Subject: Lazy-tong riveter for our trade range

Hello,

Our customers fit cladding, ducting and vehicle panels, often on ladders and far from air or mains. Plier riveters beat them on the larger sizes. We want a lazy-tong riveter: a hand tool that folds out and sets a blind rivet when one arm pushes the handle towards the work. We expect to sell 8,000 a year and want to buy at about €35 each.

It must set ISO 15977 rivets of 2.4, 3.2, 4.0, 4.8 and 6.4 mm, with stems of up to 1.55, 2.15, 2.8, 3.5 and 4.0 mm. The toughest stem breaks at up to 11 kN. One arm gives 600 N at most, and we would like every rivet set in one push, with at least 9 mm of pull on the stem. The tool should take an occasional 14 kN without lasting damage.

Folded, it has to lie in a tray 320 mm long, 210 mm wide and 45 mm deep. Drawn out, it should be no longer than 900 mm, or the arm can't reach. It should weigh no more than 2.2 kg. The nose must reach the bottom of a channel 25 mm wide and 45 mm deep.

The grip must take a gloved hand 90 mm across. Anything that is changed between rivet sizes must travel on the tool, because loose parts get lost. Broken stems must come clear without dismantling.

A tool should last 50,000 rivets; worn gripping parts may be replaced. It will get rained on, though we can ask users to oil it.

Please tell us what you would build, and where it falls short of this.

Regards,
Purchasing, hand tools

## Design

**What a 6.4 mm stem asks of one arm**

1. **The force ratio must be about 23 early in the stroke.** I allow a quarter extra for friction: 11,000 × 1.25 / 600 = 23. The pulling parts are sized for 14 kN. The lattice must carry the full 600 N push when drawn out, where it is most slender.

**Folding half a metre into the tray**

2. **Three crosses of 170 mm links, plus a half cross at the handle.** Between 22.5° and 85.4° to the axis, the lattice gives 579 × (0.924 − 0.080) = 489 mm of handle travel, and the levers bring it to 523 mm. Two crosses need fewer pieces, but the tray limits their links to about 196 mm, and they give only 474 × (0.924 − 0.069) = 405 mm. Four crosses of 132 mm links would reach as far, but add four links and three screws to the price.

3. **Links 13.5 mm wide and 3.5 mm thick, in hardened C45.** The outer pair lies in one direction and the inner pair in the other, so the stack is symmetrical and doesn't twist. I estimate that the open lattice bows at 610 N, still to be tested. Stiffness goes with the cube of thickness, so 3 mm links would bow at 610 × (3/3.5)³ = 384 N. The twelve long links weigh 65 g each, 0.78 kg together, so the body and handle have to be light.

**Turning spread into pull**

4. **Two bell-crank levers.** The lattice spreads their tips, 68 mm from the ear pivots, and their 14.5 mm short arms draw the rod back 12.7 mm. The ratio is 13.9 when open, 23.4 after 3.8 mm and about 280 when closed.

5. **Rollers in open slots join levers and rod.** The short arms swing on arcs, so their ends move 4.2 mm across the tool; plain holes in the crosshead would lock. Connecting links would work, but need two more pivots and more length. Each hard bush rolls on the rear flank of its slot. At 7 kN the contact pressure is 0.418 × √(7,000 × 210,000 / (13.7 × 4.45)) = 2,050 MPa, so the crosshead is 42CrMo4 at 50 HRC.

6. **A die-cast A380 body with two ears 13.6 mm thick.** Aluminium keeps the mass down. Two more hard bushes line the ears. Half the pull, half the push and the levers' sideways force make √(7.3² + 1.5²) = 7.4 kN on each, which they spread: 7,400 / (8.9 × 13.6) = 61 MPa.

**Gripping the stem and letting it go**

7. **A slim screwed-in sleeve carries the nose.** It is 21 mm across, 22 mm over its knurled band, and so enters the channel; a cast barrel taken to the front would be thicker. Turning it sets the jaw opening, and a lock nut keeps the setting.

8. **Three jaws in a 20° cone.** Pull wedges them tighter. They shut to 1.3 mm for the thinnest stem. The tail of each of the five nosepieces pushes them open to its own bore, so changing the nosepiece is the only adjustment between sizes.

9. **A hollow pusher and pull rod with a 4.5 mm passage.** A spent stem drops from the nose or, if it slides back, out behind the crosshead. The rod's least section is the relief of its tail thread: π/4 × (9.6² − 4.5²) = 56 mm², or 248 MPa at 14 kN. It is 42CrMo4 at 34 HRC.

**Keeping the handle square**

10. **Two bolts, one in a hole and one in a crosswise slot.** A single pin would let the handle swivel. Two holes would lock, since the bolts move from 12.2 to 31.9 mm apart. The price of one slot is that the handle shifts about 10 mm sideways over the stroke.

11. **A D-handle in A380.** Its window is 100 mm wide at the grip, with four finger scallops at 25 mm pitch. The four spare nosepieces screw into its sides.

**Pivots that can be tightened**

12. **Shoulder screws at every pivot but the short links' common pin, which has a low head and an E-clip.** The nut draws its washer against the shoulder, which is longer than the stack, so a tight nut can't clamp the joint.

**Making 8,000 a year at the price**

- Body and handle: die cast, because milling either from solid would not suit €35. The dies need draft, and cores thin the ears and grip. Fits are machined, then masked for powder coating.
- Links and lever plates: blanked from strip, hardened. The web beside a link's hole is 4.2 mm, 1.2 thicknesses, for the punch.
- Sleeve, nosepieces, jaw case, rod, pusher, bushes, spacers and centre pin: turned from bar, with stock drill sizes and thread reliefs. The jaw case's cone is ground after hardening.
- Lock nut: from hexagon bar.
- Crosshead: sawn from flat bar and milled, with round slot roots for the cutter.
- Jaws: metal injection moulded in tool steel, since cutting the teeth in three small jaws per tool would cost more.
- Jaw spring: coiled.
- Screws and bolts: cold headed, threads rolled.

**Bought**

- 13 M4 and 4 M5 nylon-insert nuts (ISO 10511), with ISO 7089 washers.
- One DIN 6799 E-clip for the centre pin.

**Order of assembly**

1. Screw the crosshead onto the rod with thread locker; slide the rod in from behind.
2. Load the case with jaws, pusher and spring; screw it onto the rod from the front and tighten it between two spanners.
3. Fit the sleeve with its lock nut and nosepiece.
4. Fit lever plates, greased bushes and lever screws.
5. Build the lattice with its screws and centre pin; hang it on the lever tips with the spacers.
6. Slide the handle over the short links and fit both bolts.
7. Set and lock the sleeve, oil the pivots, stow the spare nosepieces.

**Check against the brief**

- 11 kN from 600 N: partly missed. Allowing for friction, it is reached from 3.8 mm of rod travel on (600 × 23.4 / 1.25 = 11.2 kN). Fully open there is only 6.7 kN, so a stem that comes tight early stalls the tool, and a second stroke starts no stronger. Each lever's arms must stand at a wider angle, worked out to start at a ratio of 23 and still leave 9 mm of pull. The rollers then start where the ears now stand, so the ears must be reshaped to clear them. The friction is to be tested.
- Pull on the stem: met. Closing the jaws takes up to 2.5 mm on a stem 0.8 mm thinner than the nosepiece's bore, which leaves 10.2 mm.
- 14 kN without damage: narrowly missed. The steel rod holds, but I estimate that the roots of the body's ears yield locally and keep a set of about 0.02 mm. At 11 kN they should stay below yield. To be tested. The roots must be thickened until they hold 14 kN too, which has to be worked out.
- Tray: met, 287 × 184 × 39 mm folded; 4 mm links add up to 2 mm to the thickness.
- Open length: met, 810 mm.
- Mass: met, 1.85 kg. Links of 4 mm and the wider gaps add 0.16 kg; of the 2.2 kg that leaves 0.19 kg for stronger ears.
- Channel: met, 22 mm across for 53 mm behind the nosepiece's face.
- Gloved hand: met, 100 mm.
- Rivet sizes: met for all five stems, with bores of 1.9 to 4.3 mm; four nosepieces are stowed and one fitted.
- Spent stems: met, 4.5 mm passage for 4.0 mm stems.
- 50,000 rivets: to be tested. Watch the ear roots and the mouth of the jaw case, where thinner stems make the jaws bear on their edges. The jaws can be changed.
- Rain: to be tested. The links are only blackened and rely on oil.
- €35: not costed. Castings, blanked plates, headed screws and loose spacers serve it, but quotes must settle it before release.

Other trade-offs: the margin against bowing is thin, 610 N against 600 N, and a user on a ladder could fall. The links must be 4 mm thick, to bow at 610 × (4/3.5)³ = 911 N. Four of them with their play stack to 16.2 mm, so the 14.5 mm gap between the lever plates and the handle's fork must each widen by 2 mm. How the thicker short links are held on their pins has still to be worked out. Late in the stroke only the stem limits the pull, so the tool must not be used on anything that won't break. The folding links can pinch, so the free hand stays off them. Both warnings must be marked on the handle, and aren't in the model yet.

**Bowing links and a weak first pull**

The model that follows has none of the four changes asked for above, and all four hold up its release.

design.py (build123d, millimetres) builds the pieces and their assembly, and ends with product, the parts list, where each made piece names the folder of its shop programs. Its other words: bodies: what moves as one, the first standing still; joins: how the copies of a body hold; joints: a tree, each at 0 in the pose drawn; flexible: thin and springy; stops: copies that meet at the end of a range; loops: pins that close a linkage; followers: pushed along until they touch; springs: their two ends; order: each copy with the way it comes from, and how far; show: about six seconds of the product at work; stands: false if it is held, hung or bolted down; yearly: how many are made in a year; spec: the ratings, loads, sizes and flows of such a product.

FILE: design.py
"""Lazy-tong riveter for blind rivets of 2.4 to 6.4 mm. The nose points to -x; x = 0 is the line of the ear screws."""
from math import asin, cos, degrees, radians, sin, sqrt, tan

from build123d import *


# Lattice
LINK, CROSSES = 170, 3
LINK_T = 3.5  # must become 4: the open lattice bows at an estimated 610 N, barely above an arm's push of 600 N
LINK_W = 13.5
PLAY = 0.1  # between pieces that move on each other; the shoulders of the screws keep it
ROOM = 0.6  # where a screw or pin nears the handle
LINK_HOLE, LINK_PIN, LINK_THREAD = 5.1, 4.95, 4  # pivots of the links: hole, shoulder and thread
BOLT_ARM = 16  # from the short links' common pin to each handle bolt
POSE, OPEN = 67.2, 22.5  # angle between a link and the tool's axis
PIN_HEAD_D, PIN_END = 8, 1.5  # the centre pin's head; how far either end stands off the links

# Levers and crosshead
EAR_Y, LEVER, SHORT_ARM, ARM_ANGLE = 25.5, 68, 14.5, 106
LEVER_R = 7
LEVER_T, LEVER_GAP = 3, 14.5  # a lever plate, and the room between a pair
LEVER_HOLE, LEVER_PIN, LEVER_THREAD = 6.1, 5.95, 5  # pivots of the levers: hole, shoulder and thread
HEAD_L, HEAD_W = 21, 35
HEAD_T, SLOT_X, SLOT_ROOT = 14, 8.5, 10.8
BUSH_SEAT = 9  # the ears' holes and the crosshead's slots
BUSH_D, BUSH_L = BUSH_SEAT - PLAY, LEVER_GAP - 2 * PLAY

# Body
BARREL_FRONT, COLLAR_L, COLLAR_D, BARREL_D = -68, 21, 29, 28
EAR_ROOT, EAR_TOP, EAR_ARC, EAR_INSIDE, INSIDE_R = (-48, 11.5), (-4, 34.5), 100, 18, 3
EAR_T, EAR_END, EAR_R, ROOT_R = 13.6, 8, 1.5, 5
GUIDE_D, BODY_THREAD_L, BODY_BORE_L = 13, 24, 33
EAR_POCKETS = [([(-35, 13.5), (-17, 13.5), (-17, 17), (-35, 17)], 7), ([(-25, 20), (-11.5, 21), (-8.5, 28), (-25, 23.5)], 4.5)]  # (outline, depth) under an ear; the rib between them braces its root
POCKET_R = 1.6
DRAFT, CORE_DRAFT, CORE_FILLET = 1.5, 2.5, 1  # of both die castings

# Nose
PITCH = 1  # of all cut threads
NOSE_THREAD, SLEEVE_THREAD, CASE_THREAD, TAIL_THREAD = 8, 20, 12, 11
RELIEF_W, RELIEF_DEPTH, EDGE = 1.5, 0.7, 0.5
NOSE_X, SLEEVE_D, SLEEVE_TIP_D, SLEEVE_TAPER = -123, 21, 13, 4
KNURL_D, KNURL_FROM, KNURL_TO = 22, 31, 48  # knurled band for the fingers, drawn smooth
SLEEVE_L, SLEEVE_BORE, DRILL_POINT = 76, 16, 140
SLEEVE_WALL = 6  # short, so that a mandrel reaches the jaws: the nosepiece's shoulder takes the load, not its thread
NUT_AF, NUT_T = 27, 5.5
NOSE_AF, NOSE_HEAD, NOSE_FACE_D, NOSE_CHAMFER = 11, 5, 8, 1.5
NOSE_BORES = {"2.4": 1.9, "3.2": 2.4, "4.0": 3.1, "4.8": 3.8, "6.4": 4.3}  # for the mandrels of ISO 15977 and 15979 blind rivets: 1.55, 2.15, 2.8, 3.5 and 4.0 at most
NOSE_TAIL_D, LAND = 6.2, 0.3

# Pulling train
CONE, BEVEL = 10, 30  # half angle of the jaw cone; slope of the jaws' ends, on which they open and shut even when dry
CASE_D, CASE_L, CASE_TIP_D, CASE_TAPER = 15.5, 40.5, 13.5, 1.5  # the taper leads the sleeve on, and is short since the jaws wedge the mouth apart
CASE_FLATS, ROD_FLATS, FLATS_L = (13, 21.5), (NOSE_AF, 12), 6  # for two spanners (across, from the front)
CASE_MOUTH, CHAMBER_D, CHAMBER_END, CASE_THREAD_L, CASE_GAP = 8, 12.4, 20, 12, 2.5
JAW_L, JAW_R, JAW_GAP, JAW_OUT = 11, 5.8, 0.04, 1.5  # the shut jaws stand out of the case
JAW_GRIP, JAW_BORE = 3.9, 1.3  # the mandrel of a 6.4 rivet; what the shut jaws leave open
TOOTH_PITCH, TOOTH_DEPTH, TOOTH_FLANK = 1, 0.35, 0.15
ROD_D = GUIDE_D - 0.06
ROD_SPIGOT, RELIEF_R = 11, 0.6
PASSAGE = 4.5  # through pusher and rod: a spent mandrel that slides back drops out behind the crosshead
POCKET_D, POCKET_L = 6.5, 8  # guides the pusher's stem
PUSHER_D, PUSHER_HEAD, PUSHER_L, STEM_D = 9.8, 3.5, 21.5, POCKET_D - 2 * PLAY
SPRING_D, SPRING_WIRE, SPRING_COILS, SPRING_FREE = 8.8, 1, 5.5, 19.5

# Handle, from the line of its bolts
HANDLE_FRONT, HANDLE_WIDEST, HANDLE_BACK = (-9, 20), (20, 70), (79, 48.5)
FRONT_R, WIDEST_R, BACK_R, RIM_R, WINDOW_R, WINDOW_CORNER = 10, 8, 10, 2, 1.5, 3
WINDOW_X, WINDOW_Y, SIDE_END = 25, 58.5, 48.5
CUSP_X, CUSP_R, FINGER, SCALLOP_R, GRIP_R = 52.5, 7, 25, 19, 6
HANDLE_T, FORK_FLOOR, FORK_PLAY, FORK_DRAFT = 27, 22, 0.35, 1
SLOT_RUN = 1  # past the bolt, at both ends of its way
STOW_X, BOSS_D, BOSS_H = (33, 51), 13, 1
STOW_THREAD_L, STOW_DEPTH = 9, 18
CORE_SIDE = [(63, 38), (56, 54), (74.5, 47)]  # pockets under the grip
CORE_R, CORE_FLOOR, RIB_T = 2.5, 5, 4

# Heads and threads of the shoulder screws
LINK_HEAD, LEVER_HEAD = (9.5, 2.75, 3), (10.5, 3.3, 4)  # button heads as ISO 7380 M5 and M6 (diameter, height, key)
HEX_HEAD, PAN_HEAD, CROSS = (10, 3.5), (11, 3.5), (5, 1, 2.5)  # (flats, height); (diameter, height) and its recess
SCREW_END = {4: (0.7, 8), 5: (0.8, 9.5)}  # (pitch, length): about three pitches stand out of the nut

# Standard parts
WASHER = {4: (4.3, 9, 0.8), 5: (5.3, 10, 1)}  # ISO 7089 (bore, outside, thickness)
NYLOC = {4: (7, 3.2, 5), 5: (8, 4.7, 6.2)}  # ISO 10511 (flats, hexagon, height)
CLIP_GROOVE, CLIP_D, CLIP_T, CLIP_MOUTH, GROOVE_W = 3.2, 7, 0.6, 2.7, 0.65  # DIN 6799 and its groove


def slope(angle):
    return tan(radians(angle))


def polar(length, angle):
    return Vector(length * cos(radians(angle)), length * sin(radians(angle)))


def lever_angle(link_angle):
    return degrees(asin((polar(LINK / 2, link_angle).Y - EAR_Y) / LEVER))


def bush_place(link_angle):
    return Vector(0, EAR_Y) + polar(SHORT_ARM, lever_angle(link_angle) - ARM_ANGLE)


def jaw_move(bore):
    """How far a jaw moves out (x) and back (z) along the cone, from shut until it clears a bore."""
    out = (bore - JAW_BORE) / 2
    widest = max((polar(JAW_CORNER, 60) + (out, 0)).length, JAW_R - JAW_SHIFT + out)
    return Vector(out, 0, (widest - JAW_CORNER) / slope(CONE))


def tail_apex(bore):
    """From a nosepiece's shoulder to the apex of the cone that opens the jaws."""
    move = jaw_move(bore)
    return SLEEVE_WALL + CASE_GAP - JAW_OUT + move.Z + move.X * slope(BEVEL)


JAW_SHIFT = (JAW_GRIP - JAW_BORE) / 2  # a shut jaw's own axis lies so far past the tool's
JAW_CORNER = (sqrt(4 * JAW_R**2 - 3 * JAW_SHIFT**2) - JAW_SHIFT) / 2  # radius over the corners of the shut jaws
JAW_KNEE = JAW_OUT + (JAW_CORNER - CASE_MOUTH / 2) / slope(CONE)  # where the cone of a jaw's back ends
STACK = 2 * LINK_T + PLAY  # from the middle plane to the outer face of the lattice
LEVER_TOP = LEVER_GAP / 2 + LEVER_T
GRIP = {"lattice": 2 * STACK + PLAY, "lever": 2 * LEVER_TOP + PLAY, "handle": HANDLE_T + 4 * PLAY}  # length of the screws' shoulders
SPACER_L = {"short": LEVER_GAP / 2 - LINK_T - PLAY, "long": 2 * LINK_T}
BARREL_BACK = bush_place(OPEN).X - SLOT_X
ROD_SHOULDER = BARREL_BACK - (NOSE_X + SLEEVE_WALL + CASE_GAP + CASE_L - ROD_SPIGOT)
PUSHER_Z = JAW_L - JAW_OUT + (PASSAGE / 2 + LAND) * slope(BEVEL)  # from the mouth of the case
SPRING_L = CASE_L - ROD_SPIGOT - PUSHER_Z - PUSHER_HEAD
BOLT_Y = polar(BOLT_ARM, POSE).Y
CLOSED = 90 - degrees(asin(2 * LINK_W / LINK)) / 2  # the links lie edge to edge
PIN_Y = [polar(BOLT_ARM, angle).Y - BOLT_Y for angle in (OPEN, CLOSED)]  # the centre pin's way across the handle
SLOT_Y = (2 * PIN_Y[0] + BOLT_Y - SLOT_RUN, 2 * PIN_Y[1] + BOLT_Y + SLOT_RUN)
NOTCH = (-polar(LINK - BOLT_ARM, CLOSED).X, PIN_Y[1])  # place of the last centre screw when the tool is closed, from the handle's bolt line
SIDE_SLOPE = (HANDLE_WIDEST[1] - HANDLE_BACK[1]) / (HANDLE_BACK[0] - HANDLE_WIDEST[0])
SEATS = [(x, HANDLE_WIDEST[1] - (x - BOSS_D / 2 - HANDLE_WIDEST[0]) * SIDE_SLOPE + BOSS_H) for x in STOW_X]
BOTTOM = (Align.CENTER, Align.CENTER, Align.MIN)
TOP = (Align.CENTER, Align.CENTER, Align.MAX)


def turned(outline, mode=Mode.ADD):
    """Revolves (diameter, z) points about z, in the open BuildPart."""
    with BuildSketch(Plane.XZ) as section:
        Polygon(*[(d / 2, z) for d, z in outline], align=None)
    return revolve(section.sketch, Axis.Z, mode=mode)


def spigot(d, shoulder, end):
    """Outline of an outside thread, from its shoulder through the relief to the chamfered end."""
    way, root = (1 if end > shoulder else -1), d - 2 * RELIEF_DEPTH
    return [(root, shoulder), (root, shoulder + way * RELIEF_W), (d, shoulder + way * (RELIEF_W + RELIEF_DEPTH)), (d, end - way * RELIEF_DEPTH), (root, end)]


def hexagon(flats, z0, z1, mode=Mode.ADD):
    with BuildSketch(Plane.XY.offset(z0)) as section:
        RegularPolygon(flats / 2, 6, major_radius=False)
    return extrude(section.sketch, z1 - z0, mode=mode)


def body_window(past):
    """The room between the ears, drawn on past their ends."""
    end = EAR_END + past
    wide = EAR_INSIDE + (end - BARREL_BACK) * slope(DRAFT)
    with BuildPart() as window:
        with BuildSketch() as plan:
            Polygon((BARREL_BACK, -EAR_INSIDE), (end, -wide), (end, wide), (BARREL_BACK, EAR_INSIDE), align=None)
            fillet(plan.vertices().group_by(Axis.X)[0], INSIDE_R)
        extrude(amount=COLLAR_D / 2 + 1, both=True)
    return window.part


def ear_pockets():
    with BuildPart() as pockets:
        for outline, depth in EAR_POCKETS:
            with BuildSketch(Plane.XY.offset(-EAR_T / 2 - EDGE)) as plan:
                Polygon(*outline, align=None)
                fillet(plan.vertices(), POCKET_R)
            extrude(amount=EDGE + depth, taper=CORE_DRAFT)
            fillet(pockets.edges(Select.LAST).group_by(Axis.Z)[-1], CORE_FILLET)
        mirror(about=Plane.XZ)
    return pockets.part


def body_casting():
    """The body before its holes: barrel, collar and two cored ears."""
    back, inside, step = BARREL_BACK + INSIDE_R + EDGE, EAR_INSIDE - EAR_R - EDGE, BARREL_FRONT + COLLAR_L
    with BuildPart() as ear:
        with BuildSketch() as web:
            with BuildLine():
                RadiusArc(EAR_ROOT, EAR_TOP, EAR_ARC)
                Polyline(EAR_TOP, (EAR_END, EAR_TOP[1]), (EAR_END, inside), (back, inside), (back, BARREL_D / 4), (EAR_ROOT[0], BARREL_D / 4), EAR_ROOT)
            make_face()
            fillet(web.vertices().filter_by(lambda v: v.X >= EAR_TOP[0] - 0.01), EAR_END)
        extrude(amount=EAR_T / 2, dir=(0, 0, 1))
        draft(ear.faces().sort_by(Axis.Z)[1:-1], Plane.XY, DRAFT)
        fillet(ear.faces().sort_by(Axis.Z)[-1].edges(), EAR_R)
        mirror(about=Plane.XY)
    with BuildPart() as body:
        with BuildSketch():
            Polygon((BARREL_FRONT, 0), (0, 0), (0, BARREL_D / 2), (step + 1, BARREL_D / 2), (step, COLLAR_D / 2), (BARREL_FRONT, COLLAR_D / 2), align=None)
        revolve(axis=Axis.X)
        with BuildSketch(Plane.YZ) as roots:
            Circle(BARREL_D / 2)
            Rectangle(BARREL_D + ROOT_R, EAR_T)
            fillet(roots.vertices().filter_by(lambda v: abs(v.X) < BARREL_D / 2), ROOT_R)
        extrude(amount=EAR_ROOT[0] + 2 * ROOT_R)
        add([ear.part, ear.part.mirror(Plane.XZ)])
        add([body_window(1), ear_pockets()], mode=Mode.SUBTRACT)
    return body.part


def make_body():
    with BuildPart() as body:
        add(body_casting())
        with Locations(Plane.YZ.offset(BARREL_FRONT)):
            Cylinder(SLEEVE_THREAD / 2, BODY_THREAD_L, align=BOTTOM, mode=Mode.SUBTRACT)
            Cylinder((SLEEVE_THREAD - PITCH) / 2, BODY_BORE_L, align=BOTTOM, mode=Mode.SUBTRACT)
        with Locations(Plane.YZ.offset(BARREL_BACK)):
            CounterSinkHole(GUIDE_D / 2, GUIDE_D / 2 + EDGE, counter_sink_angle=90)  # leads the rod in
        with Locations((0, EAR_Y), (0, -EAR_Y)):
            Hole(BUSH_SEAT / 2)
    return body.part


def fork_room(past):
    """The gap between the handle's cheeks, drawn on past its front edge."""
    mouth, floor, notch = HANDLE_FRONT[0] - past, STACK + FORK_PLAY, LINK_HEAD[0] / 2 + ROOM
    wide = floor + (FORK_FLOOR - mouth) * slope(FORK_DRAFT)
    with BuildPart() as room:
        with BuildSketch(Plane.XZ) as gap:
            Polygon((mouth, -wide), (FORK_FLOOR, -floor), (FORK_FLOOR, floor), (mouth, wide), align=None)
            fillet(gap.vertices().group_by(Axis.X)[-1], EDGE)
        extrude(amount=HANDLE_WIDEST[1] + past, both=True)
        with BuildSketch(Plane.YZ.offset(FORK_FLOOR)), Locations((sum(PIN_Y) / 2, 0)):  # a channel in each cheek for the ends of the centre pin
            RectangleRounded(PIN_Y[1] - PIN_Y[0] + PIN_HEAD_D + 2 * ROOM, 2 * (floor + PIN_END), EDGE)
        extrude(amount=FORK_FLOOR - mouth, dir=(-1, 0, 0), taper=-FORK_DRAFT)
        with BuildSketch(Plane.XY.offset(-HANDLE_T / 2)), Locations(NOTCH):  # takes the last centre screw and its nut when the tool is closed
            Circle(notch)
            Rectangle(past, 2 * notch, align=(Align.MAX, Align.CENTER))
        extrude(amount=HANDLE_T / 2 + STACK + LINK_HEAD[1] + ROOM)
    return room.part


def pierced(opening, radius):
    """A slab of half the handle's thickness, with a drafted opening whose rim is rounded."""
    with BuildPart() as slab:
        Box(4 * HANDLE_BACK[0], 4 * HANDLE_WIDEST[1], HANDLE_T / 2, align=BOTTOM)
        extrude(opening, HANDLE_T, dir=(0, 0, 1), mode=Mode.SUBTRACT)
        draft(slab.faces(Select.LAST).filter_by(lambda face: 0.1 < face.center().Z < HANDLE_T / 2 - 0.1), Plane.XY, DRAFT)
        fillet(slab.faces().sort_by(Axis.Z)[-1].inner_wires()[0].edges(), radius)
    return slab.part


def window_frame():
    """What stands round the window: well rounded under the fingers, crisp along the fork."""
    with BuildSketch() as fingers:
        with BuildLine():
            start, bend = [(x, WINDOW_Y - (x - WINDOW_X) * SIDE_SLOPE) for x in (0, SIDE_END)]
            wall = Line(start, bend)
            TangentArc(bend, (CUSP_X, FINGER), tangent=wall % 1)
            RadiusArc((CUSP_X, FINGER), (CUSP_X, 0), SCALLOP_R)
            mirror(about=Plane.XZ)
            Line(start, (0, -start[1]))
        make_face()
        fillet(fingers.vertices().group_by(Axis.X)[-1], CUSP_R)
    with BuildSketch() as front, Locations((WINDOW_X, 0)):
        RectangleRounded(HANDLE_BACK[0], 2 * WINDOW_Y, WINDOW_CORNER, align=(Align.MIN, Align.CENTER))
    return pierced(fingers.sketch, GRIP_R) + pierced(front.sketch, WINDOW_R)


def grip_pockets():
    with BuildPart() as pockets:
        with BuildSketch(Plane.XY.offset(-HANDLE_T / 2)) as plan:
            Polygon(*[(x, -y) for x, y in CORE_SIDE], *reversed(CORE_SIDE), align=None)
            with Locations((CUSP_X, 0)), GridLocations(0, FINGER, 1, 2):
                Rectangle(HANDLE_BACK[0], RIB_T, mode=Mode.SUBTRACT)
            fillet(plan.vertices(), CORE_R)
        extrude(amount=HANDLE_T - CORE_FLOOR, taper=CORE_DRAFT)
        fillet(pockets.edges().group_by(Axis.Z)[-1], CORE_FILLET)
    return pockets.part


def handle_casting():
    """The handle before drilling: D-frame, scalloped grip, fork, bosses and pockets."""
    with BuildPart() as handle:
        with BuildSketch() as outline:
            side = [HANDLE_FRONT, HANDLE_WIDEST, HANDLE_BACK]
            Polygon(*[(x, -y) for x, y in side], *reversed(side), align=None)
            for (x, _), radius in zip(side, (FRONT_R, WIDEST_R, BACK_R)):
                fillet(outline.vertices().filter_by_position(Axis.X, x - 0.01, x + 0.01), radius)
        extrude(amount=HANDLE_T / 2, taper=DRAFT)
        fillet(handle.faces().sort_by(Axis.Z)[-1].edges(), RIM_R)
        add(window_frame(), mode=Mode.INTERSECT)
        mirror(about=Plane.XY)
        with Locations(*[Plane((x, way * y, 0), z_dir=(0, -way, 0)) for x, y in SEATS for way in (1, -1)]):
            Cylinder(BOSS_D / 2, BOSS_D / 2, align=BOTTOM)
        add(fork_room(1), mode=Mode.SUBTRACT)
        add(grip_pockets(), mode=Mode.SUBTRACT)
    return handle.part


def make_handle():
    with BuildPart() as handle:
        add(handle_casting())
        with Locations((0, -BOLT_Y)):
            Hole(LINK_HOLE / 2)
        with BuildSketch():
            SlotCenterPoint((0, sum(SLOT_Y) / 2), (0, SLOT_Y[1]), LINK_HOLE)
        extrude(amount=HANDLE_T, both=True, mode=Mode.SUBTRACT)
        with Locations(*[Plane((x, way * y, 0), z_dir=(0, way, 0)) for x, y in SEATS for way in (1, -1)]):
            Hole(NOSE_THREAD / 2, STOW_THREAD_L)
            Hole((NOSE_THREAD - PITCH) / 2, STOW_DEPTH)
    return handle.part


LONG_HOLES = [-LINK / 2, 0, LINK / 2]
SHORT_HOLES = [-LINK / 2, -BOLT_ARM, 0]  # the last takes the centre pin
LEVER_HOLES = [(Vector(0, 0), LEVER_HOLE), (polar(SHORT_ARM, -ARM_ANGLE), LEVER_HOLE), (Vector(LEVER, 0), LINK_HOLE)]


def link(holes):
    with BuildPart() as plate:
        with BuildSketch():
            SlotCenterPoint(((holes[0] + holes[-1]) / 2, 0), (holes[-1], 0), LINK_W)
            with Locations(*[(x, 0) for x in holes]):
                Circle(LINK_HOLE / 2, mode=Mode.SUBTRACT)
        extrude(amount=LINK_T)
    return plate.part


def make_long_link():
    return link(LONG_HOLES)


def make_short_link():
    return link(SHORT_HOLES)


def make_lever_plate():
    with BuildPart() as plate:
        with BuildSketch():
            Polygon(*[at for at, _ in LEVER_HOLES], align=None)
            offset(amount=LEVER_R)
            for at, d in LEVER_HOLES:
                with Locations(at):
                    Circle(d / 2, mode=Mode.SUBTRACT)
        extrude(amount=LEVER_T)
    return plate.part


def make_crosshead():  # an open slot on each side takes a lever bush
    with BuildPart() as head:
        with BuildSketch() as outline:
            Rectangle(HEAD_L, HEAD_W, align=(Align.MIN, Align.CENTER))
            chamfer(outline.vertices().group_by(Axis.X)[0], INSIDE_R)  # clears the roots of the ears
            with Locations((SLOT_X, SLOT_ROOT + HEAD_W / 2), (SLOT_X, -SLOT_ROOT - HEAD_W / 2)):
                SlotCenterToCenter(HEAD_W, BUSH_SEAT, rotation=90, mode=Mode.SUBTRACT)
        extrude(amount=HEAD_T / 2, both=True)
        with Locations(Plane.YZ):
            Hole(TAIL_THREAD / 2)
    return head.part


def bush_outside(length):
    return [(BUSH_D - 2 * LAND, 0), (BUSH_D, LAND), (BUSH_D, length - LAND), (BUSH_D - 2 * LAND, length)]


def bush(bore, length):
    with BuildPart() as ring:
        turned([(bore, 0), *bush_outside(length), (bore, length)])
    return ring.part


def make_lever_bush():  # greased, and free on its screw's shoulder: it lines an ear, or rolls in a slot of the crosshead
    return bush(LEVER_HOLE, BUSH_L)


def make_short_spacer():
    return bush(LINK_HOLE, SPACER_L["short"])


def make_long_spacer():
    return bush(LINK_HOLE, SPACER_L["long"])


# The round pieces of the nose lie along z, which points to the handle.
SLEEVE_OUTSIDE = [(SLEEVE_TIP_D, 0), (SLEEVE_D, SLEEVE_TAPER), (SLEEVE_D, KNURL_FROM), (KNURL_D, KNURL_FROM), (KNURL_D, KNURL_TO), *spigot(SLEEVE_THREAD, KNURL_TO, SLEEVE_L)]
CASE_OUTSIDE = [(CASE_TIP_D, 0), (CASE_D, CASE_TAPER), (CASE_D, CASE_L - LAND), (CASE_D - 2 * LAND, CASE_L)]
CASE_CORE = CASE_THREAD - PITCH
CASE_INSIDE = [(CASE_MOUTH, 0), (CHAMBER_D, (CHAMBER_D - CASE_MOUTH) / 2 / slope(CONE)), (CHAMBER_D, CHAMBER_END - (CHAMBER_D - CASE_CORE) / 2 / slope(2 * CONE)), (CASE_CORE, CHAMBER_END)]
ROD_FRONT = spigot(CASE_THREAD, ROD_SPIGOT, 0)[::-1]
ROD_TAIL = spigot(TAIL_THREAD, ROD_SHOULDER, ROD_SHOULDER + HEAD_L)
NOSE_FRONT = [(NOSE_FACE_D, -NOSE_HEAD), (NOSE_AF + 2, NOSE_CHAMFER - NOSE_HEAD)]
NUT_CORNER, NUT_CHAMFER = NUT_AF + 5, 1.5

def make_nose_sleeve():
    with BuildPart() as sleeve:
        floor = SLEEVE_WALL + (SLEEVE_BORE - NOSE_THREAD) / 2 / slope(DRILL_POINT / 2)
        turned([*SLEEVE_OUTSIDE, (SLEEVE_BORE, SLEEVE_L), (SLEEVE_BORE, floor), (NOSE_THREAD, SLEEVE_WALL), (NOSE_THREAD, 0)])
    return sleeve.part


def make_lock_nut():
    with BuildPart() as nut:
        hexagon(NUT_AF, 0, NUT_T)
        turned([(SLEEVE_THREAD, 0), (NUT_AF, 0), (NUT_CORNER, NUT_CHAMFER), (NUT_CORNER, NUT_T - NUT_CHAMFER), (NUT_AF, NUT_T), (SLEEVE_THREAD, NUT_T)], Mode.INTERSECT)
    return nut.part

def nosepiece_shank(bore):
    apex, land = tail_apex(bore), bore + 2 * LAND
    thread = spigot(NOSE_THREAD, 0, SLEEVE_WALL)
    return [*thread[:-1], (NOSE_TAIL_D, SLEEVE_WALL), (NOSE_TAIL_D, apex - NOSE_TAIL_D / 2 * slope(BEVEL)), (land, apex - land / 2 * slope(BEVEL))]


def make_nosepiece(rivet):
    bore = NOSE_BORES[rivet]
    with BuildPart() as nose:
        hexagon(NOSE_AF, -NOSE_HEAD, 0)
        turned([(0, -NOSE_HEAD), *NOSE_FRONT, (NOSE_FRONT[-1][0], 0), (0, 0)], Mode.INTERSECT)
        shank = nosepiece_shank(bore)
        turned([(0, 0), *shank, (0, shank[-1][1])])
        Hole(bore / 2)
    return nose.part


def spanner_room(across, start):
    with BuildPart() as jaws, Locations((0, 0, start)), GridLocations(0, 2 * across, 1, 2):
        Box(across, across, FLATS_L, align=BOTTOM)
    return jaws.part


def make_jaw_case():  # coned sleeve with two spanner flats
    with BuildPart() as case:
        turned([*CASE_OUTSIDE, (CASE_CORE, CASE_L), *CASE_INSIDE[::-1]])
        with Locations((0, 0, CASE_L)):
            Hole(CASE_THREAD / 2, CASE_THREAD_L)
        add(spanner_room(*CASE_FLATS), mode=Mode.SUBTRACT)
    return case.part


def jaw_back(z0, z1):
    """Outline of a jaw's back: the cone of the case, then a cylinder."""
    return [(2 * (JAW_R - (JAW_KNEE - z0) * slope(CONE)), z0), (2 * JAW_R, JAW_KNEE), (2 * JAW_R, z1)]


def make_jaw():  # buttress teeth that bite toward the handle
    """Back and teeth share one axis, so the whole back bears in the cone on the thickest mandrel. z = 0 is where the front bevels of the shut jaws meet."""
    with BuildPart() as jaw:
        reach = 2 * JAW_R
        teeth = [point for k in range(-3, JAW_L // TOOTH_PITCH + 3) for point in ((JAW_GRIP + 2 * TOOTH_DEPTH, k * TOOTH_PITCH), (JAW_GRIP, (k + 1) * TOOTH_PITCH - TOOTH_FLANK))]
        turned([*jaw_back(teeth[0][1], teeth[-1][1]), *teeth[::-1]])
        with BuildSketch(Plane.XY.offset(-JAW_R)), Locations((JAW_SHIFT + JAW_GAP, 0)):
            Polygon((0, 0), polar(reach, -60), polar(reach, 60), align=None)
        extrude(amount=JAW_L + reach, mode=Mode.INTERSECT)
        with BuildSketch(Plane.XZ), Locations((JAW_SHIFT, 0)):
            Polygon((0, 0), (reach, -reach * slope(BEVEL)), (reach, JAW_L + reach * slope(BEVEL)), (0, JAW_L), align=None)
        extrude(amount=reach, both=True, mode=Mode.INTERSECT)
    return jaw.part


PUSHER_NOSE = [(PASSAGE + 2 * LAND, 0), (PUSHER_D, (PUSHER_D / 2 - PASSAGE / 2 - LAND) * slope(BEVEL))]
PUSHER_STEM = [(PUSHER_D, PUSHER_HEAD), (STEM_D, PUSHER_HEAD), (STEM_D, PUSHER_L - LAND), (STEM_D - 2 * LAND, PUSHER_L)]


def make_jaw_pusher():  # its bevel spreads the jaws against the cone; its stem leads spent mandrels through the spring
    with BuildPart() as pusher:
        turned([(PASSAGE, 0), *PUSHER_NOSE, *PUSHER_STEM, (PASSAGE, PUSHER_L)])
    return pusher.part


def make_jaw_spring():
    with BuildPart() as spring:
        Cylinder(SPRING_D / 2, SPRING_L, align=BOTTOM)
        Hole(SPRING_D / 2 - SPRING_WIRE)
    return spring.part


def make_pull_rod():  # hollow, with round thread reliefs and two spanner flats
    with BuildPart() as rod:
        funnel = POCKET_L + (POCKET_D - PASSAGE) / 2 / slope(DRILL_POINT / 2)
        turned([(PASSAGE, funnel), (POCKET_D, POCKET_L), (POCKET_D, 0), *ROD_FRONT, (ROD_D, ROD_SPIGOT), (ROD_D, ROD_SHOULDER), *ROD_TAIL, (PASSAGE, ROD_TAIL[-1][1])])
        for z in (ROD_SPIGOT, ROD_SHOULDER):
            fillet(rod.edges().filter_by_position(Axis.Z, z - 0.01, z + 0.01).sort_by(SortBy.RADIUS)[0], RELIEF_R)
        add(spanner_room(*ROD_FLATS), mode=Mode.SUBTRACT)
    return rod.part


def shoulder_shank(pin, thread, grip):
    """Plain through all that turns on it. The nut draws its washer against the shoulder, and so can't clamp the joint."""
    pitch, length = SCREW_END[thread]
    neck, start, tip = thread - 0.65 * pitch, -grip - pitch, -grip - length
    return [(0, 0), (pin, 0), (pin, -grip), (neck, -grip), (neck, start), (thread, start), (thread, tip + EDGE), (thread - 2 * EDGE, tip), (0, tip)]


def button_screw(button, shank):
    head, high, key = button
    with BuildPart() as screw:
        with BuildSketch(Plane.XZ):
            with BuildLine():
                Polyline((head / 2, 0.15 * high), (head / 2, 0), (0, 0), (0, high), (0.65 * key, high))
                RadiusArc((0.65 * key, high), (head / 2, 0.15 * high), head / 2)
            make_face()
        revolve(axis=Axis.Z)
        turned(shank)
        hexagon(key, 0.3 * high, high, Mode.SUBTRACT)
    return screw.part


def make_lattice_screw():
    return button_screw(LINK_HEAD, shoulder_shank(LINK_PIN, LINK_THREAD, GRIP["lattice"]))


def make_tip_screw():
    return button_screw(LINK_HEAD, shoulder_shank(LINK_PIN, LINK_THREAD, GRIP["lever"]))


def make_lever_screw():
    return button_screw(LEVER_HEAD, shoulder_shank(LEVER_PIN, LEVER_THREAD, GRIP["lever"]))


HEX_BLANK = [(1.16 * HEX_HEAD[0], 0), (1.16 * HEX_HEAD[0], HEX_HEAD[1] - EDGE), (HEX_HEAD[0], HEX_HEAD[1]), (0, HEX_HEAD[1])]
PAN_R = 0.6 * PAN_HEAD[1]


def make_slot_bolt():
    with BuildPart() as bolt:
        hexagon(HEX_HEAD[0], 0, HEX_HEAD[1])
        turned([(0, 0), *HEX_BLANK], Mode.INTERSECT)
        turned(shoulder_shank(LINK_PIN, LINK_THREAD, GRIP["handle"]))
    return bolt.part


def make_handle_screw():
    head, high = PAN_HEAD
    with BuildPart() as screw:
        Cylinder(head / 2, high, align=BOTTOM)
        fillet(screw.edges().sort_by(Axis.Z)[-1], PAN_R)
        turned(shoulder_shank(LINK_PIN, LINK_THREAD, GRIP["handle"]))
        with Locations((0, 0, high)), PolarLocations(0, 2, angular_range=180):
            Box(*CROSS, align=TOP, mode=Mode.SUBTRACT)
    return screw.part


def make_nut(d):
    flats, hex_high, high = NYLOC[d]
    with BuildPart() as nut:
        hexagon(flats, 0, hex_high)
        turned([(d, 0), (flats, 0), (1.16 * flats, d / 10), (1.16 * flats, hex_high - d / 10), (flats, hex_high), (d, hex_high)], Mode.INTERSECT)
        turned([(d, hex_high), (0.94 * flats, hex_high), (0.8 * flats, high), (d, high)])
    return nut.part


def make_washer(d):
    bore, outside, thick = WASHER[d]
    with BuildPart() as washer:
        Cylinder(outside / 2, thick, align=BOTTOM)
        Hole(bore / 2)
    return washer.part


PIN_TIP = -2 * STACK - PIN_END
PIN_OUTSIDE = [(LINK_PIN - 2 * LAND, PIN_TIP), (LINK_PIN, PIN_TIP + LAND), (LINK_PIN, 0), (PIN_HEAD_D, 0), (PIN_HEAD_D, PIN_END - LAND), (PIN_HEAD_D - 2 * LAND, PIN_END)]


def make_centre_pin():  # joins the four short links; a low head and an E-clip keep it
    with BuildPart() as pin:
        turned([(0, PIN_TIP), *PIN_OUTSIDE, (0, PIN_END)])
        with BuildSketch(Plane.XY.offset(-2 * STACK)):
            Circle(PIN_HEAD_D / 2)
            Circle(CLIP_GROOVE / 2, mode=Mode.SUBTRACT)
        extrude(amount=-GROOVE_W, mode=Mode.SUBTRACT)
    return pin.part


def make_clip():
    with BuildPart() as clip:
        with BuildSketch():
            Circle(CLIP_D / 2)
            Circle(CLIP_GROOVE / 2, mode=Mode.SUBTRACT)
            Rectangle(CLIP_D, CLIP_MOUTH, align=(Align.MIN, Align.CENTER), mode=Mode.SUBTRACT)
        extrude(amount=CLIP_T)
    return clip.part


MID = GRIP["handle"] / 2 + SCREW_END[LINK_THREAD][1]  # height of the middle plane
SIDES = (1, -1)
HALF = polar(LINK / 2, POSE)
TIP_X = polar(LEVER, lever_angle(POSE)).X
EAR = {s: (0, s * EAR_Y) for s in SIDES}
BUSH = {s: (bush_place(POSE).X, s * bush_place(POSE).Y) for s in SIDES}
KNEE = {(k, s): (TIP_X + 2 * k * HALF.X, s * HALF.Y) for k in range(CROSSES + 1) for s in SIDES}
CENTRE = [(TIP_X + (2 * k + 1) * HALF.X, 0) for k in range(CROSSES + 1)]
HANDLE_X = CENTRE[-1][0] - polar(BOLT_ARM, POSE).X
BOLT = {s: (HANDLE_X, s * BOLT_Y) for s in SIDES}
HEAD_X = bush_place(POSE).X - SLOT_X
ROD_X = HEAD_X - ROD_SHOULDER
CASE_X = ROD_X + ROD_SPIGOT - CASE_L
SPRING_X = CASE_X + PUSHER_Z + PUSHER_HEAD
LATTICE = CENTRE[:-1] + [KNEE[k, s] for k in range(1, CROSSES + 1) for s in SIDES]
TIPS = [KNEE[0, s] for s in SIDES]
LEVER_PINS = [*EAR.values(), *BUSH.values()]
LAYERS = [(STACK - LINK_T, POSE), (-STACK, POSE), (0, -POSE), (-LINK_T, -POSE)]  # the outer pair, then the inner


def spot(at, z=0):
    return [at[0], at[1], MID + z]


def flat(at, z=0, turn=0):
    return Pos(*spot(at, z)) * Rot(0, 0, turn)


def under(at, z):
    return flat(at, -z) * Rot(180, 0, 0)


def axial(x, turn=0):
    return flat((x, 0)) * Rot(0, 90, 0) * Rot(0, 0, turn)


def lever_place(side, z):
    return flat(EAR[side], z + LEVER_T * (side < 0), side * lever_angle(POSE)) * Rot(90 - 90 * side, 0, 0)


def stowed(k, side):
    return flat((HANDLE_X + SEATS[k][0], side * SEATS[k][1])) * Rot(side * 90, 0, 0) * Rot(0, 0, 30)


if __name__ == "__main__":
    long_link, short_link, lever_plate, jaw = make_long_link(), make_short_link(), make_lever_plate(), make_jaw()
    lever_bush, short_spacer = make_lever_bush(), make_short_spacer()
    lattice_screw, tip_screw, lever_screw = make_lattice_screw(), make_tip_screw(), make_lever_screw()
    washer, nut = {d: make_washer(d) for d in WASHER}, {d: make_nut(d) for d in NYLOC}
    m4 = [(at, GRIP[joint] / 2) for places, joint in ((LATTICE, "lattice"), (TIPS, "lever"), (BOLT.values(), "handle")) for at in places]
    m5 = [(at, GRIP["lever"] / 2) for at in LEVER_PINS]
    assembly = Compound(children=[
        flat((0, 0)) * make_body(),  # Body-1
        axial(NOSE_X) * make_nose_sleeve(),  # Nose sleeve-1
        axial(BARREL_FRONT - NUT_T) * make_lock_nut(),  # Lock nut-1
        axial(NOSE_X) * make_nosepiece("6.4"),  # Nosepiece 6.4-1
        axial(ROD_X) * make_pull_rod(),  # Pull rod-1
        flat((HEAD_X, 0)) * make_crosshead(),  # Crosshead-1
        axial(CASE_X) * make_jaw_case(),  # Jaw case-1
        *[axial(CASE_X - JAW_OUT, 120 * k) * Pos(-JAW_SHIFT, 0, 0) * jaw for k in range(3)],  # Jaw
        axial(CASE_X + PUSHER_Z) * make_jaw_pusher(),  # Jaw pusher-1
        axial(SPRING_X) * make_jaw_spring(),  # Jaw spring-1
        *[lever_place(s, z) * lever_plate for s in SIDES for z in (LEVER_GAP / 2, -LEVER_TOP)],  # Lever plate
        *[flat(at, -BUSH_L / 2) * lever_bush for at in LEVER_PINS],  # Lever bush
        *[flat(TIPS[0], z) * short_spacer for z in (LINK_T + PLAY, -LEVER_GAP / 2)],  # Short spacer
        flat(TIPS[1], -LINK_T) * make_long_spacer(),  # Long spacer-1
        *[flat(at, z, turn) * long_link for at in CENTRE[:-1] for z, turn in LAYERS],  # Long link
        *[flat(CENTRE[-1], z, turn) * short_link for z, turn in LAYERS],  # Short link
        flat(CENTRE[-1], STACK) * make_centre_pin(),  # Centre pin-1
        flat(CENTRE[-1], -STACK - GROOVE_W, 180) * make_clip(),  # E-clip-1
        flat((HANDLE_X, 0)) * make_handle(),  # Handle-1
        stowed(0, 1) * make_nosepiece("2.4"),  # Nosepiece 2.4-1
        stowed(1, 1) * make_nosepiece("3.2"),  # Nosepiece 3.2-1
        stowed(0, -1) * make_nosepiece("4.0"),  # Nosepiece 4.0-1
        stowed(1, -1) * make_nosepiece("4.8"),  # Nosepiece 4.8-1
        *[flat(at, GRIP["lattice"] / 2) * lattice_screw for at in LATTICE],  # Lattice screw
        *[flat(at, GRIP["lever"] / 2) * tip_screw for at in TIPS],  # Tip screw
        *[flat(at, GRIP["lever"] / 2) * lever_screw for at in LEVER_PINS],  # Lever screw
        flat(BOLT[1], GRIP["handle"] / 2) * make_slot_bolt(),  # Slot bolt-1
        flat(BOLT[-1], GRIP["handle"] / 2, 45) * make_handle_screw(),  # Handle screw-1
        *[under(at, z) * washer[4] for at, z in m4],  # Washer M4
        *[under(at, z) * washer[5] for at, z in m5],  # Washer M5
        *[under(at, z + WASHER[4][2]) * nut[4] for at, z in m4],  # Nut M4
        *[under(at, z + WASHER[5][2]) * nut[5] for at, z in m5],  # Nut M5
    ])


def copies(piece, *numbers):
    return [f"{piece}-{n}" for n in numbers]


def nuts(d, *numbers):
    return copies(f"Washer M{d}", *numbers) + copies(f"Nut M{d}", *numbers)


def lattice_fixings(*numbers):
    return copies("Lattice screw", *numbers) + nuts(LINK_THREAD, *numbers)


def made(folder, material, finish, *threads):
    return {"folder": folder, "material": material, "finish": finish, "threads": list(threads)}


def thread(male, d, start, end, pitch=PITCH):
    start, end = ([0, 0, p] if isinstance(p, (int, float)) else list(p) for p in (start, end))
    return {"male": male, "d": d, "pitch": pitch, "from": start, "to": end}


def screw(folder, material, d, joint):
    pitch, length = SCREW_END[d]
    return made(folder, material, "zinc steel", thread(True, d, -GRIP[joint] - pitch, -GRIP[joint] - length, pitch))


def hinge(name, on, moves, at, **more):
    return {"name": name, "type": "hinge", "on": on, "moves": moves, "at": spot(at), "axis": [0, 0, 1], **more}


def slide(name, on, moves, x, axis, **more):
    return {"name": name, "type": "slide", "on": on, "moves": moves, "at": spot((x, 0)), "axis": list(axis), **more}


def loop(first, second, at, **more):
    return {"between": [first, second], "at": spot(at), "axis": [0, 0, 1], **more}


def put(names, way, travel):
    return {"put": names, "from": way, "travel": travel}


FRONT, REAR, LEFT, RIGHT, ABOVE, BELOW = [-1, 0, 0], [1, 0, 0], [0, -1, 0], [0, 1, 0], [0, 0, 1], [0, 0, -1]
SLOT = {"type": "slot", "along": RIGHT}
TONGS = [2 * (OPEN - POSE), 2 * (CLOSED - POSE)]
JAW_TRAVEL = jaw_move(NOSE_BORES["6.4"] + PLAY)  # a jaw follows the cone on a slightly bent path, here taken straight
JAW_WAYS = [(axial(0, 120 * k) * Pos(JAW_TRAVEL.normalized())).position - axial(0).position for k in range(3)]
PULL, PROOF = 11000, 14000  # N: what breaks the mandrel of a 6.4 ISO 15977 rivet at most; what the pulling train must bear
STROKE, GRAMS = 12.5, 1850

product = {
    "name": "Lazy-tong riveter",
    "yearly": 8000,
    "pieces": {
        "Body": made("body", "aluminium A380", "#b5291c paint", thread(False, SLEEVE_THREAD, (BARREL_FRONT, 0, 0), (BARREL_FRONT + BODY_THREAD_L, 0, 0))),
        "Handle": made("handle", "aluminium A380", "#b5291c paint", *[thread(False, NOSE_THREAD, (x, s * y, 0), (x, s * (y - STOW_THREAD_L), 0)) for x, y in SEATS for s in SIDES]),
        "Nose sleeve": made("nose_sleeve", "alloy steel 42CrMo4", "blackened steel", thread(False, NOSE_THREAD, 0, SLEEVE_WALL), thread(True, SLEEVE_THREAD, KNURL_TO + RELIEF_W, SLEEVE_L)),
        "Lock nut": made("lock_nut", "free-cutting steel 11SMnPb30", "blackened steel", thread(False, SLEEVE_THREAD, 0, NUT_T)),
        **{f"Nosepiece {rivet}": made("nosepiece_" + rivet.replace(".", ""), "alloy steel 42CrMo4", "blackened steel", thread(True, NOSE_THREAD, RELIEF_W, SLEEVE_WALL)) for rivet in NOSE_BORES},
        "Pull rod": made("pull_rod", "alloy steel 42CrMo4", "zinc steel", thread(True, CASE_THREAD, 0, ROD_SPIGOT - RELIEF_W), thread(True, TAIL_THREAD, ROD_SHOULDER + RELIEF_W, ROD_SHOULDER + HEAD_L)),
        "Crosshead": made("crosshead", "alloy steel 42CrMo4", "zinc steel", thread(False, TAIL_THREAD, (0, 0, 0), (HEAD_L, 0, 0))),
        "Jaw case": made("jaw_case", "alloy steel 42CrMo4", "blackened steel", thread(False, CASE_THREAD, CASE_L - CASE_THREAD_L, CASE_L)),
        "Jaw": made("jaw", "tool steel O1", "blackened steel"),
        "Jaw pusher": made("jaw_pusher", "case-hardening steel 16MnCr5", "blackened steel"),
        "Jaw spring": made("jaw_spring", "spring steel", "blackened steel"),
        "Lever plate": made("lever_plate", "steel C45", "zinc steel"),
        "Lever bush": made("lever_bush", "case-hardening steel 16MnCr5", "blackened steel"),
        "Short spacer": made("short_spacer", "free-cutting steel 11SMnPb30", "zinc steel"),
        "Long spacer": made("long_spacer", "free-cutting steel 11SMnPb30", "zinc steel"),
        "Long link": made("long_link", "steel C45", "blackened steel"),
        "Short link": made("short_link", "steel C45", "blackened steel"),
        "Lattice screw": screw("lattice_screw", "bolt steel 23MnB4", LINK_THREAD, "lattice"),
        "Tip screw": screw("tip_screw", "bolt steel 23MnB4", LINK_THREAD, "lever"),
        "Lever screw": screw("lever_screw", "alloy steel 42CrMo4", LEVER_THREAD, "lever"),
        "Slot bolt": screw("slot_bolt", "bolt steel 23MnB4", LINK_THREAD, "handle"),
        "Handle screw": screw("handle_screw", "bolt steel 23MnB4", LINK_THREAD, "handle"),
        "Centre pin": made("centre_pin", "free-cutting steel 11SMnPb30", "zinc steel"),
        "E-clip": {"bought": f"DIN6799 {CLIP_GROOVE}", "flexible": True},
        **{f"Washer M{d}": {"bought": f"ISO7089 M{d}", "finish": "zinc steel"} for d in WASHER},
        **{f"Nut M{d}": {"bought": f"ISO10511 M{d}", "finish": "zinc steel"} for d in NYLOC},
    },

    "bodies": {  # screws, ear bushes, spacers and centre pin are free to turn; each is listed with one of its neighbours
        "frame": ["Body-1", "Nose sleeve-1", "Lock nut-1", "Nosepiece 6.4-1", *copies("Lever bush", 1, 2)],  # the sleeve's depth is set on its thread and locked by the nut; it is given no joint
        "rod": ["Pull rod-1", "Crosshead-1", "Jaw case-1", "Jaw spring-1"],
        **{f"jaw {k}": [f"Jaw-{k}"] for k in (1, 2, 3)},
        "pusher": ["Jaw pusher-1"],
        "far lever": [*copies("Lever plate", 1, 2), *copies("Lever screw", 1, 3), *nuts(LEVER_THREAD, 1, 3), "Tip screw-1", *nuts(LINK_THREAD, 10), *copies("Short spacer", 1, 2)],
        "near lever": [*copies("Lever plate", 3, 4), *copies("Lever screw", 2, 4), *nuts(LEVER_THREAD, 2, 4), "Tip screw-2", *nuts(LINK_THREAD, 11), "Long spacer-1"],
        "far roller": ["Lever bush-3"],
        "near roller": ["Lever bush-4"],
        "outer 1": copies("Long link", 1, 2) + lattice_fixings(1, 4),
        "outer 2": copies("Long link", 5, 6) + lattice_fixings(2, 5, 6),
        "outer 3": copies("Long link", 9, 10) + lattice_fixings(3, 7, 8),
        "outer 4": copies("Short link", 1, 2) + lattice_fixings(9) + ["Centre pin-1", "E-clip-1", "Handle screw-1", *nuts(LINK_THREAD, 13)],
        **{f"inner {k}": copies("Long link", 4 * k - 1, 4 * k) for k in (1, 2, 3)},
        "inner 4": [*copies("Short link", 3, 4), "Slot bolt-1", *nuts(LINK_THREAD, 12)],
        "handle": ["Handle-1", *[f"Nosepiece {rivet}-1" for rivet in NOSE_BORES if rivet != "6.4"]],
    },
    "joins": [["Crosshead-1", "Pull rod-1", "glue"], ["E-clip-1", "Centre pin-1", "snap"]],  # the glue is thread locker; the jaw case is only tightened between two spanners, so that jaws can be changed

    "joints": [
        hinge("far lever", "frame", "far lever", EAR[1]),
        hinge("near lever", "frame", "near lever", EAR[-1]),
        hinge("far roller", "far lever", "far roller", BUSH[1]),
        hinge("near roller", "near lever", "near roller", BUSH[-1]),
        slide("pull", "frame", "rod", BARREL_BACK, REAR),
        hinge("far tip", "far lever", "inner 1", TIPS[0]),
        hinge("tongs", "inner 1", "outer 1", CENTRE[0], range=TONGS, holds_by="hand"),
        *[hinge(f"far knee {k}", f"outer {k}", f"inner {k + 1}", KNEE[k, 1]) for k in (1, 2, 3)],
        *[hinge(f"near knee {k}", f"inner {k}", f"outer {k + 1}", KNEE[k, -1]) for k in (1, 2, 3)],
        hinge("handle", "outer 4", "handle", BOLT[-1]),
        *[slide(f"jaw {k + 1}", "rod", f"jaw {k + 1}", CASE_X, way, range=[0, JAW_TRAVEL.length]) for k, way in enumerate(JAW_WAYS)],
        slide("pusher", "rod", "pusher", SPRING_X, REAR, range=[0, JAW_TRAVEL.Z - JAW_TRAVEL.X * slope(BEVEL)]),
    ],
    "loops": [
        loop("rod", "far roller", BUSH[1], **SLOT),
        loop("rod", "near roller", BUSH[-1], **SLOT),
        loop("near lever", "outer 1", TIPS[1]),
        *[loop(f"inner {k + 1}", f"outer {k + 1}", CENTRE[k]) for k in (1, 2, 3)],
        loop("handle", "inner 4", BOLT[1], **SLOT),
    ],
    "stops": [
        {"joint": "tongs", "at": TONGS[0], "between": ["Crosshead-1", "Body-1"]},
        {"joint": "tongs", "at": TONGS[1], "between": ["Short link-1", "Long link-9"]},
    ],
    "followers": [
        *[{"joint": f"jaw {k}", "between": [f"Jaw-{k}", "Nosepiece 6.4-1"], "toward": -1} for k in (1, 2, 3)],
        {"joint": "pusher", "between": ["Jaw pusher-1", "Jaw-1"], "toward": -1},
    ],
    "springs": [{"copy": "Jaw spring-1", "from": ["pusher", spot((SPRING_X, 0))], "to": ["rod", spot((SPRING_X + SPRING_L, 0))]}],
    "order": [
        put(["Body-1"], ABOVE, 40),
        {"group": "rod", "steps": [{"put": ["Pull rod-1"]}, put(["Crosshead-1"], REAR, 30)]},
        put(["@rod"], REAR, 110),
        {"group": "chuck", "steps": [{"put": ["Jaw case-1"]}, *[put([name], REAR, 50) for name in (*copies("Jaw", 1, 2, 3), "Jaw pusher-1", "Jaw spring-1")]]},
        put(["@chuck"], FRONT, 25),
        {"group": "nose", "steps": [{"put": ["Nose sleeve-1"]}, put(["Lock nut-1"], REAR, 30), put(["Nosepiece 6.4-1"], FRONT, 20)]},
        put(["@nose"], FRONT, 70),
        put(copies("Lever plate", 2, 4), BELOW, 20),
        put(copies("Lever bush", 1, 2, 3, 4), ABOVE, 25),
        put(copies("Lever plate", 1, 3), ABOVE, 20),
        put(copies("Lever screw", 1, 2, 3, 4), ABOVE, 35),
        put(copies("Washer M5", 1, 2, 3, 4), BELOW, 15),
        put(copies("Nut M5", 1, 2, 3, 4), BELOW, 15),
        {"group": "lattice", "steps": [
            *[put([*copies("Long link", k, k + 4, k + 8), f"Short link-{k}"], ABOVE, 20) for k in (2, 4, 3, 1)],
            put(copies("Lattice screw", *range(1, 10)), ABOVE, 25),
            put(copies("Washer M4", *range(1, 10)), BELOW, 15),
            put(copies("Nut M4", *range(1, 10)), BELOW, 15),
            put(["Centre pin-1"], ABOVE, 20),
            put(["E-clip-1"], REAR, 15),
        ]},
        put(["@lattice"], REAR, 40),
        put(copies("Short spacer", 1, 2), RIGHT, 20),
        put(["Long spacer-1"], LEFT, 20),
        put(copies("Tip screw", 1, 2), ABOVE, 35),
        put(["Handle-1"], REAR, 50),
        put(["Slot bolt-1", "Handle screw-1"], ABOVE, 40),
        put(copies("Washer M4", *range(10, 14)), BELOW, 15),
        put(copies("Nut M4", *range(10, 14)), BELOW, 15),
        put(["Nosepiece 2.4-1", "Nosepiece 3.2-1"], RIGHT, 20),
        put(["Nosepiece 4.0-1", "Nosepiece 4.8-1"], LEFT, 20),
    ],
    "show": [{"move": {"tongs": TONGS[0]}, "seconds": 2}, {"move": {"tongs": TONGS[1]}, "seconds": 2.5}, {"move": {"tongs": 0}, "seconds": 1.5}],
    "stands": False,
    "spec": {
        "work": [{"drive": "tongs", "by": "arm", "out": "pull", "travel": STROKE, "newtons": PULL}],
        "loads": [{"joint": "pull", "newtons": PROOF}],
        "grams": GRAMS,
    },
}
